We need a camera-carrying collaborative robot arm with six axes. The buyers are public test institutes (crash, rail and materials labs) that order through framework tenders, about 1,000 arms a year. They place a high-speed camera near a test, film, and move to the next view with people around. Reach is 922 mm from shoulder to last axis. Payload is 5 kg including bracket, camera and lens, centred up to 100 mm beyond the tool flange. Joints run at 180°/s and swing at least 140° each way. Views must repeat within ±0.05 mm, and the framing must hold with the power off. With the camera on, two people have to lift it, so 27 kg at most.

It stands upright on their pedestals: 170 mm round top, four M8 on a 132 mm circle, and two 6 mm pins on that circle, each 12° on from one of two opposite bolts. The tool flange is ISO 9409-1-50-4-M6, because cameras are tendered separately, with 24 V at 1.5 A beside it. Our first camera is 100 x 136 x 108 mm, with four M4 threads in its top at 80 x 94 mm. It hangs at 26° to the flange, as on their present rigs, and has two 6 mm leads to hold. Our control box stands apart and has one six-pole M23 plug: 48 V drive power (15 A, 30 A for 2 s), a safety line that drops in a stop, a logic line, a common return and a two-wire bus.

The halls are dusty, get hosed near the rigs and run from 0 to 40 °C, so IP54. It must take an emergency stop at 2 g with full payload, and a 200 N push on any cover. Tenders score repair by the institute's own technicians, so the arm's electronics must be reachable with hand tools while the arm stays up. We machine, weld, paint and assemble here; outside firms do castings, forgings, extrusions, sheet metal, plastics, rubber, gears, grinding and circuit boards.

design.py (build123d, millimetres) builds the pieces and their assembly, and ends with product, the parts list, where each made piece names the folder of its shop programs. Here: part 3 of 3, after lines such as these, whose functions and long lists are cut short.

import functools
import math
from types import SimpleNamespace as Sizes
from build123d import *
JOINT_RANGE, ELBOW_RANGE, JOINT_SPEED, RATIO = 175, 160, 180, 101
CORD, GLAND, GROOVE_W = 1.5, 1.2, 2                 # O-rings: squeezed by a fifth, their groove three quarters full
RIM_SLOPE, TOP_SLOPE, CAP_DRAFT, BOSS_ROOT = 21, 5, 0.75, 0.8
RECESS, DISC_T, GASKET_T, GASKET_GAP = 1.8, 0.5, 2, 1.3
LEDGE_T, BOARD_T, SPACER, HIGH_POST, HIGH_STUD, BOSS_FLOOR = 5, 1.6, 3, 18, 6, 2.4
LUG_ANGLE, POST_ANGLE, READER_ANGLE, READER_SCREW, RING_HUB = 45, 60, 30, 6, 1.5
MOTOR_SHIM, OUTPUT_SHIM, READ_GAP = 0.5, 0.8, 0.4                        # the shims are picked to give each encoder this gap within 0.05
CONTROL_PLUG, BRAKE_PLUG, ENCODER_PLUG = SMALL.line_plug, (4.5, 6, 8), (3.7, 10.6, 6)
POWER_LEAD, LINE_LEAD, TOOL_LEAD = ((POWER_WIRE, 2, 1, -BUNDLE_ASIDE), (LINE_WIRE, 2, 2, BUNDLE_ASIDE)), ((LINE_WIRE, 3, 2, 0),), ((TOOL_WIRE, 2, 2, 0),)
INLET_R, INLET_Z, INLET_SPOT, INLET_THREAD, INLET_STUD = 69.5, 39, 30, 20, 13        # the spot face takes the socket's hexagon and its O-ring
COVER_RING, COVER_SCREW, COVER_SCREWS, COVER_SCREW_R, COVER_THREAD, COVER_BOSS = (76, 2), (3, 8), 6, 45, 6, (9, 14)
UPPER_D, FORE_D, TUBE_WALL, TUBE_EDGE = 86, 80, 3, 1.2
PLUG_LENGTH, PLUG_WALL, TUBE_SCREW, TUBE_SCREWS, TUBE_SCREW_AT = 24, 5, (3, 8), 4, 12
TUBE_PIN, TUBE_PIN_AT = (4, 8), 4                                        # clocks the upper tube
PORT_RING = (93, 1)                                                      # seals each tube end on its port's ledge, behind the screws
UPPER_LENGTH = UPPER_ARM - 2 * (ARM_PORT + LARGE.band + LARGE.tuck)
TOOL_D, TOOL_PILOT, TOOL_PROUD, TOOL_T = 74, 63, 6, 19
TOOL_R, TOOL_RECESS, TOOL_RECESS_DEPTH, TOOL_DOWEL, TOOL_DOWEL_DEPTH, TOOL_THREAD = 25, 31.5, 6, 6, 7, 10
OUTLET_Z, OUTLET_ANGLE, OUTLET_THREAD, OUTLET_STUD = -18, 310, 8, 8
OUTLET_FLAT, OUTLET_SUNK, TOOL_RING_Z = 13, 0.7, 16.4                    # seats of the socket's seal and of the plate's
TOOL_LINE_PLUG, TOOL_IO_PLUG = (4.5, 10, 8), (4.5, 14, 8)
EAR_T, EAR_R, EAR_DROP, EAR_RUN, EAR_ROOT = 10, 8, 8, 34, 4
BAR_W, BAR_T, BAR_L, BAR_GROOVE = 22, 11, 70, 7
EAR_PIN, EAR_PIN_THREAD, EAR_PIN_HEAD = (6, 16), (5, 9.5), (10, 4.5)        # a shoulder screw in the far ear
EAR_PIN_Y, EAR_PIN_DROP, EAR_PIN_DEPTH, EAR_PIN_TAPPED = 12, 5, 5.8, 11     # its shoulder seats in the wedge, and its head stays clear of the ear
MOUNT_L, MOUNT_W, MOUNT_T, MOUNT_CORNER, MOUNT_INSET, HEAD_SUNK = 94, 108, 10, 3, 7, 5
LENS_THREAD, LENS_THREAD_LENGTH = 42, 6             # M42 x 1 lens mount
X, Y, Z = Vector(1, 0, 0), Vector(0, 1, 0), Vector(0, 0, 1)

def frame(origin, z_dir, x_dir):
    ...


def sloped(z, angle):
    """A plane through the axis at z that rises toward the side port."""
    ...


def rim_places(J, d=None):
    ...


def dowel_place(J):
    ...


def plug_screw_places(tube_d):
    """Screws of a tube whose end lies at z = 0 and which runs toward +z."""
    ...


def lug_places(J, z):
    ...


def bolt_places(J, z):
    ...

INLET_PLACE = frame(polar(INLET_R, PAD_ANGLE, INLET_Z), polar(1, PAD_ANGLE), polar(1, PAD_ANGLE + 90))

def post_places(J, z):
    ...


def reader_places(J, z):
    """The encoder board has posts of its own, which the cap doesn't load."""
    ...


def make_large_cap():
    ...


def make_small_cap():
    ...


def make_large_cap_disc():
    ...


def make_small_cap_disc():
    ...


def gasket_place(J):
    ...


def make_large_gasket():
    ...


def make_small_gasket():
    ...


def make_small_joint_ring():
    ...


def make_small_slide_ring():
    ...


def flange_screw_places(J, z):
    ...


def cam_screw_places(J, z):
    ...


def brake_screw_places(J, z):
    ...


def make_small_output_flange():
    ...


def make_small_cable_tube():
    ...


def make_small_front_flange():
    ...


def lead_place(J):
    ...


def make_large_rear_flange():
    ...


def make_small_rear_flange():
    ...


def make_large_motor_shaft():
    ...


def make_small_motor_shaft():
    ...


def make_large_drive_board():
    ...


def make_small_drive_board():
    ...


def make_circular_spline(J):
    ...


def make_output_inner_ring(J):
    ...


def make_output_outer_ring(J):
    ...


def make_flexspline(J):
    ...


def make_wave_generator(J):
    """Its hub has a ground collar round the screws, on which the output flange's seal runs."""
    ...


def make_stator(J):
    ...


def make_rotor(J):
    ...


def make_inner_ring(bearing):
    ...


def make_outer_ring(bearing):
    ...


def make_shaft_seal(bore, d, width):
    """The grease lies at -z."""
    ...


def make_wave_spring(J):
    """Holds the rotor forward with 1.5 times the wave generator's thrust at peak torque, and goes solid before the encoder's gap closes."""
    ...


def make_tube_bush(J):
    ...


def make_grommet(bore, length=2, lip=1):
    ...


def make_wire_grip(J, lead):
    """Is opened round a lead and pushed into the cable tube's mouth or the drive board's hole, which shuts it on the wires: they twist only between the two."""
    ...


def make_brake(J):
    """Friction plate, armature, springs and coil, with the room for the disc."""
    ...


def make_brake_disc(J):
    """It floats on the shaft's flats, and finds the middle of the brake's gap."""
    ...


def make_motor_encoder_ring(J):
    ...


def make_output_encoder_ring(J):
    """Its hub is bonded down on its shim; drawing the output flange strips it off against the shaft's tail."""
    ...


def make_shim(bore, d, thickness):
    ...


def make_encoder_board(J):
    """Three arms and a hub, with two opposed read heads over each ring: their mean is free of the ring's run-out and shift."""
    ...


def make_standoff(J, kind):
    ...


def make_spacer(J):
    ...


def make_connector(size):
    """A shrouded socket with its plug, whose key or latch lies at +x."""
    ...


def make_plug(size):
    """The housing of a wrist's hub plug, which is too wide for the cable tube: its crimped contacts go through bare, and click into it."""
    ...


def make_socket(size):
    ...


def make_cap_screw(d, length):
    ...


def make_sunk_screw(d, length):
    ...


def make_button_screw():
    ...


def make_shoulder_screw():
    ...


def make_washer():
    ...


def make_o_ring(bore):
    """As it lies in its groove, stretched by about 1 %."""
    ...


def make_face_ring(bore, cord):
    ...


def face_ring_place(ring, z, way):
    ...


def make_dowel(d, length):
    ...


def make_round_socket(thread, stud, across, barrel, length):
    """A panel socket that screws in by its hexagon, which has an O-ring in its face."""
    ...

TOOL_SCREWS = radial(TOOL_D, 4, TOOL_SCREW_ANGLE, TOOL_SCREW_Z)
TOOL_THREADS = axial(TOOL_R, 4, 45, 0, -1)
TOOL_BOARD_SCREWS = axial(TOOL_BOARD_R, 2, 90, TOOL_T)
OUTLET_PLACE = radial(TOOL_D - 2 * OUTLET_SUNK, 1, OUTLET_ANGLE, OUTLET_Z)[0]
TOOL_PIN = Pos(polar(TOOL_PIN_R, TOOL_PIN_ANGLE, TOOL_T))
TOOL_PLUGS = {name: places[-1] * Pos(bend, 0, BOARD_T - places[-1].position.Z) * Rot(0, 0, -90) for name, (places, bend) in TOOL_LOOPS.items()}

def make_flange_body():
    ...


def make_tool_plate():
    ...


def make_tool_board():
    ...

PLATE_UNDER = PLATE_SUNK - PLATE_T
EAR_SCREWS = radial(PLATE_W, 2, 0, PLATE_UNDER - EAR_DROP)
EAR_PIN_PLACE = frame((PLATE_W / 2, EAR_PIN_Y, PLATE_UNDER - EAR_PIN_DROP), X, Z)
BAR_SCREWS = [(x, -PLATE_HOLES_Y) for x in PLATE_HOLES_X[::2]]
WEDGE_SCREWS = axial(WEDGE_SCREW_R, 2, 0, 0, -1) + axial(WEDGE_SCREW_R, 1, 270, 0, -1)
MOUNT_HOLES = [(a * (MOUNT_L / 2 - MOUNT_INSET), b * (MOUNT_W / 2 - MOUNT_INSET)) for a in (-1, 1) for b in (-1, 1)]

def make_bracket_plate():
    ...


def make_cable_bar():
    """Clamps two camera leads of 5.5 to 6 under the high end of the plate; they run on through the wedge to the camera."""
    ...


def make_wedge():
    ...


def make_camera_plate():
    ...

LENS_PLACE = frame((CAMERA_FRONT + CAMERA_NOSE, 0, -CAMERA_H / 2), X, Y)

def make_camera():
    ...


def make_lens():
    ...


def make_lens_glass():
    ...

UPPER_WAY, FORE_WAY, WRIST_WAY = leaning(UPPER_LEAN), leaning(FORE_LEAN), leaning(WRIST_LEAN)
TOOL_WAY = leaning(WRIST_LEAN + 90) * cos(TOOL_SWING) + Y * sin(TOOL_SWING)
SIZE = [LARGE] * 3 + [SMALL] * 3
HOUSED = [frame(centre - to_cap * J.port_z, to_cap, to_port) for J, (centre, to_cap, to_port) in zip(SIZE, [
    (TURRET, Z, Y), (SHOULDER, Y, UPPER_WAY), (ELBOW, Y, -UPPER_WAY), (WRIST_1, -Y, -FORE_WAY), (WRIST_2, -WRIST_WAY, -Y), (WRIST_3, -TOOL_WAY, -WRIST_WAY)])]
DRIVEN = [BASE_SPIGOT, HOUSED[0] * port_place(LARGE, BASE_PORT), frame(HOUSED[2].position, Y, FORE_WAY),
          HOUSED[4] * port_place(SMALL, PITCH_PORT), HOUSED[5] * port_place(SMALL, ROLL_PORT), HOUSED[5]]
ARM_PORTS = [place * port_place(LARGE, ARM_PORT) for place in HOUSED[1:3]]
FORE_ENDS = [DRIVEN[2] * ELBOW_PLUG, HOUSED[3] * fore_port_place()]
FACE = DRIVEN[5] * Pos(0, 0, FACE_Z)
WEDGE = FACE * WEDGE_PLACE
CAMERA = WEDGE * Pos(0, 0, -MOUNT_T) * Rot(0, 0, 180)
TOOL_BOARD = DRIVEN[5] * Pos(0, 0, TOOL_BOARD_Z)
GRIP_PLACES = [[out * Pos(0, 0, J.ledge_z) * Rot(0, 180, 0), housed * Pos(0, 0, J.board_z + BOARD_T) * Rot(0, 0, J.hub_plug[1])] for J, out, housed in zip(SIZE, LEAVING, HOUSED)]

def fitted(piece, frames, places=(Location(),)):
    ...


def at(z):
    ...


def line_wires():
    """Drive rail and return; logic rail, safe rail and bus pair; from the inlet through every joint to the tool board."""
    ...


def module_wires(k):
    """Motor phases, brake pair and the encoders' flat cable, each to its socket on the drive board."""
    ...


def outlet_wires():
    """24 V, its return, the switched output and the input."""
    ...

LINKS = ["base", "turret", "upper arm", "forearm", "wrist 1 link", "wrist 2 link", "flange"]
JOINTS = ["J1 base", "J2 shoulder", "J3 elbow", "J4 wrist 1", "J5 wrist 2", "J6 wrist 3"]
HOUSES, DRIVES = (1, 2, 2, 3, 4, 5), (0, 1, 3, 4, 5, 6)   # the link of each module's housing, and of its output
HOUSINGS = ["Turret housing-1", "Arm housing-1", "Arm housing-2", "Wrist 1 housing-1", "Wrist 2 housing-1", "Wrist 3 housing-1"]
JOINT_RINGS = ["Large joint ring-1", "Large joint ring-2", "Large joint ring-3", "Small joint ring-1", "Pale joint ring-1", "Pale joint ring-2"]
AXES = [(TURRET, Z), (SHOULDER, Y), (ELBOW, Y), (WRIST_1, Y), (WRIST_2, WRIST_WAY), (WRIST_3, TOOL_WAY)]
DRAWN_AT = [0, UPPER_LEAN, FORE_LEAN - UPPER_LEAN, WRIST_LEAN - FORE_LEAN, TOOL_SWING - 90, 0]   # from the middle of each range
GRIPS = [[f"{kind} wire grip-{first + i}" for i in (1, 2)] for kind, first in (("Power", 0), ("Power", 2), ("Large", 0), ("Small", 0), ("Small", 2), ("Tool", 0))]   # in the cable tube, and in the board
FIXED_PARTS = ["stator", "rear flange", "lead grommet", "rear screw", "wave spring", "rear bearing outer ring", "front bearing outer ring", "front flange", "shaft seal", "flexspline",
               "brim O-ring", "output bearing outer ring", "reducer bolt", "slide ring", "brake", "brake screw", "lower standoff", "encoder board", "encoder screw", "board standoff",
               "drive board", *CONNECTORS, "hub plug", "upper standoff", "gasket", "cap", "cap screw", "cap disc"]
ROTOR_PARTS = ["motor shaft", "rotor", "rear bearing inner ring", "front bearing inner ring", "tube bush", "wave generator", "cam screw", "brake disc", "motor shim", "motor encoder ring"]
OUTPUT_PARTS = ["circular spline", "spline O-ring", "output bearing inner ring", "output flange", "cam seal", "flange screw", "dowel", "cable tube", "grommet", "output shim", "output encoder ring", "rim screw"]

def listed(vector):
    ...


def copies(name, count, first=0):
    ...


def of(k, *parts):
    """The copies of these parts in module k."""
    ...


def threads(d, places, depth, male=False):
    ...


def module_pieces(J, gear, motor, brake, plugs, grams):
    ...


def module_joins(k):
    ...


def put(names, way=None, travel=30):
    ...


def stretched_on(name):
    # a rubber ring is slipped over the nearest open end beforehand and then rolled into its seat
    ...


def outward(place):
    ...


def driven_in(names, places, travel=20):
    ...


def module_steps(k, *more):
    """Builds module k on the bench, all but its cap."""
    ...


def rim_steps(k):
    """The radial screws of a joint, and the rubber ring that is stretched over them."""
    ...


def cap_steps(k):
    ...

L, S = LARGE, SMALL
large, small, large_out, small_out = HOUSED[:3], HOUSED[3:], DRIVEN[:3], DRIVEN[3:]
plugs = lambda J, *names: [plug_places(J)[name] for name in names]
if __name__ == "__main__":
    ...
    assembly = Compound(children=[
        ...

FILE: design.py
        *fitted(make_outer_ring(L.front_bearing), large, at(L.front_z)),  # Large front bearing outer ring
        *fitted(make_large_motor_shaft(), large),  # Large motor shaft
        *fitted(make_stator(L), large),  # Large stator
        *fitted(make_rotor(L), large),  # Large rotor
        *fitted(make_inner_ring(L.rear_bearing), large, at(L.rear_z)),  # Large rear bearing inner ring
        *fitted(make_outer_ring(L.rear_bearing), large, at(L.rear_z)),  # Large rear bearing outer ring
        *fitted(make_wave_spring(L), large, at(L.rear_z + L.rear_bearing[2])),  # Large wave spring
        *fitted(make_large_rear_flange(), large),  # Large rear flange
        *fitted(make_cap_screw(L.screw, L.rear_screw), large, lug_places(L, L.brake_z)),  # Large rear screw
        *fitted(make_tube_bush(L), large, at(L.bush_z)),  # Large tube bush
        *fitted(make_brake(L), large),  # Large brake
        *fitted(make_brake_disc(L), large),  # Large brake disc
        *fitted(make_cap_screw(*L.brake_screw), large, brake_screw_places(L, L.brake_z + L.brake_seat)),  # Large brake screw
        *fitted(make_shim(*L.motor_shim), large, at(L.shoulder_z)),  # Large motor shim
        *fitted(make_motor_encoder_ring(L), large),  # Large motor encoder ring
        *fitted(make_shim(*L.output_shim), large_out, at(L.hub_z - OUTPUT_SHIM)),  # Large output shim
        *fitted(make_output_encoder_ring(L), large_out),  # Large output encoder ring
        *fitted(make_standoff(L, "lower"), large, reader_places(L, L.brake_z)),  # Large lower standoff
        *fitted(make_encoder_board(L), large),  # Large encoder board
        *fitted(make_cap_screw(L.post, READER_SCREW), large, reader_places(L, L.reader_z + BOARD_T)),  # Large encoder screw
        *fitted(make_standoff(L, "board"), large, post_places(L, L.brake_z)),  # Large board standoff
        *fitted(make_large_drive_board(), large, at(L.board_z)),  # Large drive board
        *fitted(make_wire_grip(L, POWER_LEAD), GRIP_PLACES[0] + GRIP_PLACES[1]),  # Power wire grip
        *fitted(make_wire_grip(L, LINE_LEAD), GRIP_PLACES[2]),  # Large wire grip
        *fitted(make_connector(L.line_plug), large, plugs(L, "hub", "side")),  # Large line connector
        *fitted(make_connector(CONTROL_PLUG), large, plugs(L, "hub_control", "side_control")),  # Large control connector
        *fitted(make_connector(L.motor_plug), large, plugs(L, "motor")),  # Large motor connector
        *fitted(make_connector(BRAKE_PLUG), large, plugs(L, "brake")),  # Large brake connector
        *fitted(make_connector(ENCODER_PLUG), large, plugs(L, "encoder")),  # Large encoder connector
        *fitted(make_standoff(L, "upper"), large, post_places(L, L.board_z + BOARD_T)),  # Large upper standoff
        *fitted(make_large_gasket(), large, [gasket_place(L)]),  # Large gasket
        *fitted(make_large_cap(), large),  # Large cap
        *fitted(make_cap_screw(L.post, L.cap_screw), large, post_places(L, L.boss_z + BOSS_FLOOR)),  # Large cap screw
        *fitted(make_large_cap_disc(), large, [sloped(L.top_z, TOP_SLOPE).offset(-RECESS).location]),  # Large cap disc
        *fitted(make_small_joint_ring(), small_out[:1]),  # Small joint ring
        *fitted(make_small_slide_ring(), small),  # Small slide ring
        *fitted(make_small_output_flange(), small_out),  # Small output flange
        *fitted(make_sunk_screw(S.screw, S.rim_screw), small_out, rim_places(S)),  # Small rim screw
        *fitted(make_dowel(*S.dowel), small_out, [dowel_place(S) * Pos(0, 0, S.dowel_depth - S.dowel[1])]),  # Small dowel
        *fitted(make_cap_screw(S.screw, S.flange_screw), small_out, flange_screw_places(S, S.flange_seat)),  # Small flange screw
        *fitted(make_small_cable_tube(), small_out),  # Small cable tube
        *fitted(make_grommet(S.cable_tube[0]), small_out, at(S.ring_z)),  # Small grommet
        *fitted(make_grommet(S.lead_hole, S.rear_t, 0.4), small, [lead_place(S)]),  # Small lead grommet
        *fitted(make_circular_spline(S), small_out),  # Small circular spline
        *fitted(make_output_inner_ring(S), small_out),  # Small output bearing inner ring
        *fitted(make_output_outer_ring(S), small),  # Small output bearing outer ring
        *fitted(make_flexspline(S), small),  # Small flexspline
        *fitted(make_wave_generator(S), small),  # Small wave generator
        *fitted(make_cap_screw(S.screw, S.bolt), small, bolt_places(S, S.race[0])),  # Small reducer bolt
        *fitted(make_cap_screw(*S.cam_screw), small, cam_screw_places(S, S.cam[0])),  # Small cam screw

        *fitted(make_small_front_flange(), small),  # Small front flange
        *fitted(make_shaft_seal(*S.seal), small, at(S.seal_z)),  # Small shaft seal
        *fitted(make_shaft_seal(*S.cam_seal), small_out, [Pos(0, 0, S.cam_seal_z + S.cam_seal[2]) * Rot(180, 0, 0)]),  # Small cam seal
        *fitted(make_face_ring(*S.spline_ring), small_out, [face_ring_place(S.spline_ring, S.spline[0], 1)]),  # Small spline O-ring
        *fitted(make_face_ring(*S.brim_ring), small, [face_ring_place(S.brim_ring, S.brim_z, -1)]),  # Small brim O-ring
        *fitted(make_inner_ring(S.front_bearing), small, at(S.front_z)),  # Small front bearing inner ring
        *fitted(make_outer_ring(S.front_bearing), small, at(S.front_z)),  # Small front bearing outer ring
        *fitted(make_small_motor_shaft(), small),  # Small motor shaft
        *fitted(make_stator(S), small),  # Small stator
        *fitted(make_rotor(S), small),  # Small rotor
        *fitted(make_inner_ring(S.rear_bearing), small, at(S.rear_z)),  # Small rear bearing inner ring
        *fitted(make_outer_ring(S.rear_bearing), small, at(S.rear_z)),  # Small rear bearing outer ring
        *fitted(make_wave_spring(S), small, at(S.rear_z + S.rear_bearing[2])),  # Small wave spring
        *fitted(make_small_rear_flange(), small),  # Small rear flange
        *fitted(make_cap_screw(S.screw, S.rear_screw), small, lug_places(S, S.brake_z)),  # Small rear screw
        *fitted(make_tube_bush(S), small, at(S.bush_z)),  # Small tube bush
        *fitted(make_brake(S), small),  # Small brake
        *fitted(make_brake_disc(S), small),  # Small brake disc
        *fitted(make_cap_screw(*S.brake_screw), small, brake_screw_places(S, S.brake_z + S.brake_seat)),  # Small brake screw
        *fitted(make_shim(*S.motor_shim), small, at(S.shoulder_z)),  # Small motor shim
        *fitted(make_motor_encoder_ring(S), small),  # Small motor encoder ring
        *fitted(make_shim(*S.output_shim), small_out, at(S.hub_z - OUTPUT_SHIM)),  # Small output shim
        *fitted(make_output_encoder_ring(S), small_out),  # Small output encoder ring
        *fitted(make_standoff(S, "lower"), small, reader_places(S, S.brake_z)),  # Small lower standoff
        *fitted(make_encoder_board(S), small),  # Small encoder board
        *fitted(make_cap_screw(S.post, READER_SCREW), small, reader_places(S, S.reader_z + BOARD_T)),  # Small encoder screw
        *fitted(make_standoff(S, "board"), small, post_places(S, S.brake_z)),  # Small board standoff
        *fitted(make_small_drive_board(), small, at(S.board_z)),  # Small drive board
        *fitted(make_wire_grip(S, LINE_LEAD), GRIP_PLACES[3] + GRIP_PLACES[4]),  # Small wire grip
        *fitted(make_wire_grip(S, TOOL_LEAD), GRIP_PLACES[5]),  # Tool wire grip
        *fitted(make_socket(S.line_plug), small, plugs(S, "hub")),  # Small hub socket
        *fitted(make_plug(S.line_plug), small, plugs(S, "hub")),  # Small hub plug
        *fitted(make_connector(S.line_plug), small, plugs(S, "side")),  # Small line connector
        *fitted(make_connector(S.motor_plug), small, plugs(S, "motor")),  # Small motor connector
        *fitted(make_connector(BRAKE_PLUG), small, plugs(S, "brake")),  # Small brake connector
        *fitted(make_connector(ENCODER_PLUG), small, plugs(S, "encoder")),  # Small encoder connector
        *fitted(make_standoff(S, "upper"), small, post_places(S, S.board_z + BOARD_T)),  # Small upper standoff
        *fitted(make_small_gasket(), small, [gasket_place(S)]),  # Small gasket
        *fitted(make_small_cap(), small),  # Small cap
        *fitted(make_cap_screw(S.post, S.cap_screw), small, post_places(S, S.boss_z + BOSS_FLOOR)),  # Small cap screw
        *fitted(make_small_cap_disc(), small, [sloped(S.top_z, TOP_SLOPE).offset(-RECESS).location]),  # Small cap disc
        *fitted(make_small_joint_ring(), small_out[1:]),  # Pale joint ring
        DRIVEN[5] * make_flange_body(),  # Flange body-1
        DRIVEN[5] * OUTLET_PLACE * make_round_socket(OUTLET_THREAD, OUTLET_STUD, 10, 8, 9),  # Tool socket-1
        FACE * make_tool_plate(),  # Tool plate-1
        FACE * Pos(0, 0, TOOL_RING_Z) * make_o_ring(TOOL_PILOT),  # Tool O-ring-1
        *fitted(make_sunk_screw(3, 12), [FACE], TOOL_SCREWS),  # Tool plate screw
        FACE * TOOL_PIN * Pos(0, 0, -S.dowel_depth) * make_dowel(*S.dowel),  # Tool plate dowel-1
        TOOL_BOARD * make_tool_board(),  # Tool board-1
        *fitted(make_spacer(S), [FACE], TOOL_BOARD_SCREWS),  # Tool board spacer
        *fitted(make_cap_screw(2.5, 10), [FACE * Pos(0, 0, SPACER + BOARD_T)], TOOL_BOARD_SCREWS),  # Tool board screw
        TOOL_BOARD * TOOL_PLUGS["line"] * make_connector(TOOL_LINE_PLUG),  # Tool line connector-1
        TOOL_BOARD * TOOL_PLUGS["io"] * make_connector(TOOL_IO_PLUG),  # Tool signal connector-1
        FACE * Pos(TOOL_R, 0, -TOOL_DOWEL) * make_dowel(TOOL_DOWEL, 2 * TOOL_DOWEL),  # Bracket dowel-1
        FACE * make_bracket_plate(),  # Bracket plate-1
        *fitted(make_sunk_screw(6, 16), [FACE * Pos(0, 0, PLATE_UNDER)], TOOL_THREADS),  # Bracket screw
        FACE * make_cable_bar(),  # Cable bar-1
        *fitted(make_cap_screw(5, 16), [FACE], [frame((x, y, PLATE_UNDER - BAR_T + HEAD_SUNK), -Z, X) for x, y in BAR_SCREWS]),  # Bar screw
        WEDGE * make_wedge(),  # Wedge-1
        *fitted(make_washer(), [FACE], EAR_SCREWS),  # Ear washer
        *fitted(make_button_screw(), [FACE], [p * Pos(0, 0, 1.6) for p in EAR_SCREWS]),  # Ear screw
        FACE * EAR_PIN_PLACE * Pos(0, 0, EAR_PIN[1] - EAR_T - EAR_PIN_DEPTH) * make_shoulder_screw(),  # Ear pin-1
        WEDGE * make_camera_plate(),  # Camera plate-1
        *fitted(make_sunk_screw(5, 20), [WEDGE * Pos(0, 0, -MOUNT_T)], WEDGE_SCREWS),  # Wedge screw
        *fitted(make_cap_screw(4, 12), [WEDGE], [Pos(x, y, -HEAD_SUNK) for x, y in MOUNT_HOLES]),  # Camera screw
        CAMERA * make_camera(),  # Camera-1
        CAMERA * LENS_PLACE * make_lens(),  # Lens-1
        CAMERA * LENS_PLACE * make_lens_glass(),  # Lens glass-1
    ])

    made = lambda name, material, finish: {name: {"folder": name.lower().replace(" ", "_"), "material": material, "finish": finish}}
    camera, nano_fit = "high-speed camera 24 V with 50 mm lens", "Nano-Fit connector 6 A, 6 poles"
    on_link = [
        ["Base-1", "Inlet socket-1", "Base cover-1", "Cover O-ring-1", *copies("Cover screw", COVER_SCREWS)], [],
        ["Upper tube-1", *copies("Tube end", 2), *copies("Collar", 2), *copies("Collar O-ring", 2), *copies("Port O-ring", 2), *copies("Port screw", 2 * L.count), *copies("Port dowel", 2), *copies("Tube pin", 2)],
        ["Elbow-1", "Forearm tube-1", *copies("Forearm screw", 2 * TUBE_SCREWS)], [], [],
        ["Flange body-1", "Tool socket-1", "Tool plate-1", "Tool plate dowel-1", "Tool O-ring-1", *copies("Tool plate screw", 4), "Tool board-1", *copies("Tool board screw", 2), *copies("Tool board spacer", 2), "Tool line connector-1",
         "Tool signal connector-1", "Bracket dowel-1", "Bracket plate-1", *copies("Bracket screw", 4), "Cable bar-1", *copies("Bar screw", 2), "Wedge-1", *copies("Ear washer", 2),
         *copies("Ear screw", 2), "Ear pin-1", "Camera plate-1", *copies("Wedge screw", 3), *copies("Camera screw", 4), "Camera-1", "Lens-1", "Lens glass-1"]]
    for k in range(6):
        on_link[HOUSES[k]] += [HOUSINGS[k], GRIPS[k][1], *of(k, *FIXED_PARTS)]
        on_link[DRIVES[k]] += [JOINT_RINGS[k], GRIPS[k][0], *of(k, *OUTPUT_PARTS)]
    fore_screws = lambda i: driven_in(copies("Forearm screw", TUBE_SCREWS, i * TUBE_SCREWS), [FORE_ENDS[i] * p for p in plug_screw_places(FORE_D)], 15)
    end_steps = lambda i: [
        {"group": f"tube end {i + 1}", "steps": [put(f"Tube end-{i + 1}"), put(f"Port dowel-{i + 1}", -outward(ARM_PORTS[i])), put(f"Tube pin-{i + 1}", Y), put(f"Port O-ring-{i + 1}", -outward(ARM_PORTS[i]))]},
        put(f"@tube end {i + 1}", outward(ARM_PORTS[i])), *driven_in(copies("Port screw", L.count, i * L.count), [ARM_PORTS[i] * p for p in rim_places(L)])]
    plumb = outward(WEDGE)

    product = {
        "name": "Collaborative camera arm, six axes, 5 kg",
        "yearly": 1000,
        "pieces": {
            **{name: entry for casting in ("Base", "Turret housing", "Arm housing", "Elbow", "Wrist 1 housing", "Wrist 2 housing", "Wrist 3 housing")
               for name, entry in made(casting, "aluminium A356", "white paint").items()},
            **made("Upper tube", "aluminium 6061-T6", "white paint"), **made("Forearm tube", "aluminium 6061-T6", "white paint"),
            **made("Tube end", "aluminium 6061-T6", "aluminium"), **made("Collar", "ABS", "black plastic"), **made("Base cover", "aluminium 5052-H32", "aluminium"),
            **made("Flange body", "aluminium 6061-T6", "aluminium"), **made("Tool plate", "aluminium 6061-T6", "aluminium"), **made("Tool board", "FR4", "green plastic"),
            **{name: entry for milled in ("Bracket plate", "Cable bar", "Wedge", "Camera plate") for name, entry in made(milled, "aluminium 6061-T6", "black anodised").items()},
            **module_pieces(L, "strain wave reducer size 25, 101:1, high-torque hat type with crossed roller bearing", "frameless motor 85 x 33, 48 V 570 W, 1.8 N m, 0.13 N m/A",
                            "spring-applied brake 64, 48 V 8 W, 2.2 N m",
                            {"line": "XT30 connector 15 A, 30 A peak, 2 poles", "control": nano_fit, "motor": "MR30 connector 15 A, 30 A peak, 3 poles"},
                            {"circular spline": 190, "flexspline": 95, "wave generator": 160, "output bearing inner ring": 410, "output bearing outer ring": 455,
                             "stator": 680, "rotor": 270, "brake": 215, "brake disc": 38, "encoder board": 7}),
            **module_pieces(S, "strain wave reducer size 14, 101:1, high-torque hat type with crossed roller bearing", "frameless motor 52 x 19, 48 V 100 W, 0.3 N m, 0.125 N m/A",
                            "spring-applied brake 39, 48 V 4 W, 0.4 N m", {"line": nano_fit, "motor": "Nano-Fit connector 6 A, 3 poles"},
                            {"circular spline": 45, "flexspline": 35, "wave generator": 35, "output bearing inner ring": 135, "output bearing outer ring": 160,
                             "stator": 160, "rotor": 30, "brake": 60, "brake disc": 12, "encoder board": 4}),
            "Pale joint ring": {"folder": "small_joint_ring", "material": "rubber NBR", "finish": "#e4e4e4 rubber"},
            "Inlet socket": {"bought": "M23 panel socket, IP67, 48 V 28 A, 6 poles, insert fitted from behind", "finish": "chrome", "material": "brass", "grams": 70, "threads": threads(INLET_THREAD, [Location()], INLET_STUD, True)},
            "Tool socket": {"bought": "M8 panel socket, IP67, 4 poles, 30 V 3 A, with leads", "finish": "chrome", "material": "brass", "grams": 7, "threads": threads(OUTLET_THREAD, [Location()], OUTLET_STUD, True)},
            "Tool line connector": {"bought": "JST PH connector 2 A, 4 poles, socket with plug", "finish": "white plastic", "material": "PA6"},
            "Tool signal connector": {"bought": "JST PH connector 2 A, 6 poles, 4 in use, socket with plug", "finish": "white plastic", "material": "PA6"},
            **{f"Small hub {part}": {"bought": f"{nano_fit}, socket with latching plug, contacts loose", "finish": "black plastic", "material": "PA6"} for part in ("socket", "plug")},
            **{f"{kind} wire grip": {"bought": f"slit strain relief bush for a {J.cable_tube[0]} hole, " + " and ".join(f"{count * layers} wires of {d}" for d, count, layers, _ in lead),
                                     "finish": "black rubber", "material": "rubber"}
               for kind, J, lead in (("Power", L, POWER_LEAD), ("Large", L, LINE_LEAD), ("Small", S, LINE_LEAD), ("Tool", S, TOOL_LEAD))},
            "Cover O-ring": {"bought": "ORING {}x{}".format(*COVER_RING)}, "Cover screw": {"bought": "ISO10642 M{}x{}".format(*COVER_SCREW)},
            "Port O-ring": {"bought": "ORING {}x{}".format(*PORT_RING)},
            "Collar O-ring": {"bought": f"ORING 83x{CORD}"}, "Tool O-ring": {"bought": f"ORING 60x{CORD}"},
            "Port screw": {"bought": f"ISO10642 M{L.screw}x{L.rim_screw}"}, "Port dowel": {"bought": "ISO2338 {}x{}".format(*L.dowel)},
            "Tube pin": {"bought": "ISO2338 {}x{}".format(*TUBE_PIN)}, "Forearm screw": {"bought": "ISO10642 M{}x{}".format(*TUBE_SCREW), "finish": "white paint"},
            "Tool plate screw": {"bought": "ISO10642 M3x12", "finish": "stainless steel"}, "Tool board screw": {"bought": "ISO4762 M2.5x10"},
            "Tool board spacer": {"bought": f"spacer sleeve for M{S.post}, {SPACER} long", "finish": "brass", "material": "brass"},
            "Tool plate dowel": {"bought": "ISO2338 {}x{}".format(*S.dowel)},
            "Ear pin": {"bought": "shoulder screw {} x {}, M{}, hexagon socket".format(*EAR_PIN, EAR_PIN_THREAD[0]), "finish": "stainless steel", "material": "stainless steel",
                        "threads": threads(EAR_PIN_THREAD[0], at(-EAR_PIN[1]), EAR_PIN_THREAD[1], True)},
            "Bracket dowel": {"bought": "ISO2338 6x12"}, "Bracket screw": {"bought": "ISO10642 M6x16"}, "Bar screw": {"bought": "ISO4762 M5x16", "finish": "blackened steel"},
            "Ear washer": {"bought": "ISO7089 M6", "finish": "stainless steel"}, "Ear screw": {"bought": "ISO7380 M6x20", "finish": "stainless steel"},
            "Wedge screw": {"bought": "ISO10642 M5x20"}, "Camera screw": {"bought": "ISO4762 M4x12", "finish": "blackened steel"},
            "Camera": {"bought": camera, "finish": "#b4b4b4 paint", "material": "aluminium", "grams": 1200,
                       "threads": threads(4, [Pos(x, y) for x, y in MOUNT_HOLES], 9) + threads(LENS_THREAD, [LENS_PLACE], LENS_THREAD_LENGTH + 1)},
            "Lens": {"bought": camera, "finish": "#a2a2a2 paint", "material": "aluminium", "grams": 380, "threads": threads(LENS_THREAD, [Location()], LENS_THREAD_LENGTH, True)},
            "Lens glass": {"bought": camera, "finish": "clear", "material": "glass", "grams": 25}},
        "bodies": {**dict(zip(LINKS, on_link)), **{f"{name} rotor": of(k, *ROTOR_PARTS) for k, name in enumerate(JOINTS)}},
        # Stators, rotors and both ends of both tubes are bonded with epoxy, encoder rings with a retainer that a puller breaks.
        # The forearm's screws clock its ends while the bond cures. Each wave generator's seat on its shaft is closed by a flange sealant that stays soft.
        # Cap screws are locked by a nylon patch, all other screws by medium threadlocker.
        "joins": [join for k in range(6) for join in module_joins(k)] + [
            *[[f"{piece}-{i}", other, how] for i in (1, 2) for piece, other, how in (("Tube end", "Upper tube-1", "glue"), ("Collar O-ring", "Upper tube-1", "press"), ("Collar", f"Collar O-ring-{i}", "press"),
                                                                             ("Port dowel", f"Tube end-{i}", "press"), ("Tube pin", f"Tube end-{i}", "press"))],
            ["Forearm tube-1", "Elbow-1", "glue"], ["Forearm tube-1", "Wrist 1 housing-1", "glue"], ["Bracket dowel-1", "Bracket plate-1", "press"],
            ["Tool O-ring-1", "Tool plate-1", "press"], ["Tool plate dowel-1", "Tool plate-1", "press"],
            ["Tool line connector-1", "Tool board-1", "solder"], ["Tool signal connector-1", "Tool board-1", "solder"]],
        "joints": [{"name": name, "type": "hinge", "on": LINKS[k], "moves": LINKS[k + 1], "at": listed(HOUSED[k].position), "axis": listed(AXES[k][1]),
                    "range": [way * (ELBOW_RANGE if k == 2 else JOINT_RANGE) - DRAWN_AT[k] for way in (-1, 1)]} for k, name in enumerate(JOINTS)]
                  + [{"name": f"{name} motor", "type": "hinge", "on": LINKS[HOUSES[k]], "moves": f"{name} rotor", "at": listed(HOUSED[k].position), "axis": listed(AXES[k][1])} for k, name in enumerate(JOINTS)],
        "couples": [{"follows": f"{name} motor", "drive": name, "ratio": RATIO * (DRIVES[k] - HOUSES[k]), "unit": True,
                     "between": of(k, "wave generator", "flexspline" if DRIVES[k] < HOUSES[k] else "circular spline")} for k, name in enumerate(JOINTS)],
        "drives": [{"joint": name, "by": of(k, "stator", "rotor"), "rated": SIZE[k].rated, "peak": SIZE[k].peak, "speed": JOINT_SPEED, "brake": True} for k, name in enumerate(JOINTS)],
        # the 5 kg include bracket, camera and lens
        "tools": [{"on": "Tool plate-1", "at": listed(FACE.position), "payload_kg": 5}],
        # Rails. The control box makes 48 V and feeds three rails and the CAN FD pair (white, blue) through the inlet socket and on from board to board.
        # Drive rail (red; black is the return of all): through two contactors, 15 A fuse, 30 A for 2 s, and trips on a short; the braking resistor is on the arm's side
        #   of the contactors and holds it under 53 V. 1.5 mm2 and XT30 plugs, red to the plus mark, to J3; from there behind that board's 5 A fuse, 0.5 mm2 and 6 A plugs to J6.
        #   J2 and J3 lifting the payload at full speed draw 15 A, J2 at peak torque and full speed 15.3 A, the three wrists at rated torque and full speed 4.5 A.
        # Safe rail (yellow): through two contacts of the safety relay, 2 A fuse, 0.9 A. It alone feeds the brake coils and the gate drivers' 12 V, and no motor can feed it.
        # Logic rail (orange): stays on in a stop, 2 A fuse, 1 A. It feeds each board's 3.3 V 0.1 A converter, for controller, encoders and bus, and the tool board.
        #   Both rails have a suppressor on each board, and each 3.3 V and 12 V converter, a 100 V part, hangs on its rail by 22 ohms, which damp the lead.
        # The stop button gives the drives 0.3 s to ramp down, then opens drive rail and safe rail: the bridges block and the brakes close whatever the controllers do.
        #   A blocked motor gives 41 V at most; a suppressor on each board takes what its winding has stored.
        # The release key on the box, while held, feeds the safe rail with the contactors open: the joint chosen there is freed and moved by hand, with no drive power.
        # 24 V 1.5 A: made on the tool board for the tool socket, with one current-limited output and one input. The controller cuts it off over 1.7 A; a 2.5 A fuse backs that up.
        # Each motor: three-phase bridge of its own drive board, with a thermistor (at peak torque 15.3 A in J1 to J3, 3 A in J4 to J6); yellow, green and blue leads to the motor connector.
        #   Each phase's shunt is read between its own pads by a differential amplifier.
        # Each brake: from the safe rail through two low-side switches, with a Zener clamp; red and black leads to the brake connector. The controller works and monitors one switch;
        #   the safe rail holds the other on, so that the clamp acts in a hard-wired stop too. The controller reads that rail.
        # Each pair of encoders: SPI of that board's controller; grey flat cable from the encoder board to the encoder connector.
        # Each module gets its hub lead on the bench, and is tested with it; the upper tube has a lead of its own. A wrist's hub lead is threaded with its crimped contacts bare,
        #   and these click into the plug afterwards. Two grips squeeze each hub lead, so that it twists between them alone. As a joint is closed, the finished plugs
        #   go in through the next housing's port and up through the notch of its board, and are plugged in before the cap goes on.
        "cables": line_wires() + [w for k in range(6) for w in module_wires(k)] + outlet_wires(),
        "order": [
            put("Base-1"), put("Inlet socket-1", outward(INLET_PLACE)),
            module_steps(0), put("@J1", Z), *rim_steps(0),
            put("Cover O-ring-1", -Z), put("Base cover-1", -Z), put(copies("Cover screw", COVER_SCREWS), -Z),
            module_steps(1), put("@J2", Y), *rim_steps(1),
            *end_steps(0), put("Upper tube-1", UPPER_WAY, 40),
            stretched_on("Collar O-ring-1"), put("Collar-1", UPPER_WAY, UPPER_LENGTH + 30), stretched_on("Collar O-ring-2"), put("Collar-2", UPPER_WAY, 40),
            module_steps(2, *end_steps(1)), put("@J3", UPPER_WAY, 50),
            {"group": "forearm", "steps": [put("Elbow-1"), put("Forearm tube-1", FORE_WAY, 40), *fore_screws(0)]}, put("@forearm", -Y), *rim_steps(2),
            module_steps(3), put("@J4", FORE_WAY, 40), *fore_screws(1),
            module_steps(4), put("@J5", Y), *rim_steps(3),
            module_steps(5), put("@J6", WRIST_WAY), *rim_steps(4),
            put("Flange body-1", TOOL_WAY), *rim_steps(5), put("Tool socket-1", outward(DRIVEN[5] * OUTLET_PLACE)),
            {"group": "tool", "steps": [
                put("Tool plate-1"), put("Tool plate dowel-1", -TOOL_WAY), stretched_on("Tool O-ring-1"), put(copies("Tool board spacer", 2), -TOOL_WAY),
                {"group": "tool board", "steps": [put("Tool board-1"), put(["Tool line connector-1", "Tool signal connector-1"], -TOOL_WAY)]},
                put("@tool board", -TOOL_WAY), put(copies("Tool board screw", 2), -TOOL_WAY)]},
            put("@tool", TOOL_WAY, 50), *driven_in(copies("Tool plate screw", 4), [FACE * p for p in TOOL_SCREWS]),
            *[step for k in range(6) for step in cap_steps(k)],
            {"group": "bracket", "steps": [put("Bracket plate-1"), put("Bracket dowel-1", -TOOL_WAY), put("Cable bar-1", TOOL_WAY), put(copies("Bar screw", 2), TOOL_WAY)]},
            put("@bracket", TOOL_WAY), put(copies("Bracket screw", 4), TOOL_WAY),
            {"group": "camera", "steps": [put("Wedge-1"), put("Camera plate-1", -plumb), put(copies("Wedge screw", 3), -plumb),
                                          put(["Camera-1", "Lens-1", "Lens glass-1"], -plumb), put(copies("Camera screw", 4), plumb)]},
            put("@camera", -plumb, 50), put("Ear pin-1", outward(FACE * EAR_PIN_PLACE)), *driven_in(copies("Ear washer", 2), [FACE * p for p in EAR_SCREWS]), *driven_in(copies("Ear screw", 2), [FACE * p for p in EAR_SCREWS], 30)],
        "show": [{"move": dict(zip(JOINTS, pose)), "seconds": seconds} for pose, seconds in (
            ((-80, 35, 10, -45, 0, 0), 1.5), ((-20, 60, 25, -59, -26, -90), 1.5), ((100, 20, -25, -21, -26, 90), 2), ((0, 0, 0, 0, 0, 0), 1.5))],
        "stands": False, "mounted": ["Base-1"],
        "spec": {"grams": 23900, "volts": 48, "watts": 260, "ip": 54, "mates": [["Base-1", "PCD 132"], ["Tool plate-1", "PCD 50"]],
                 # the payload in an emergency stop at 2 g, and a hand's push on a cap
                 "loads": [{"on": "Tool plate-1", "newtons": 150, "way": listed(-Z), "at": listed(FACE.position)},
                           *[{"on": of(k, "cap")[0], "newtons": 200, "way": listed(Plane(HOUSED[k]).y_dir)} for k in (0, 3)]]},
    }
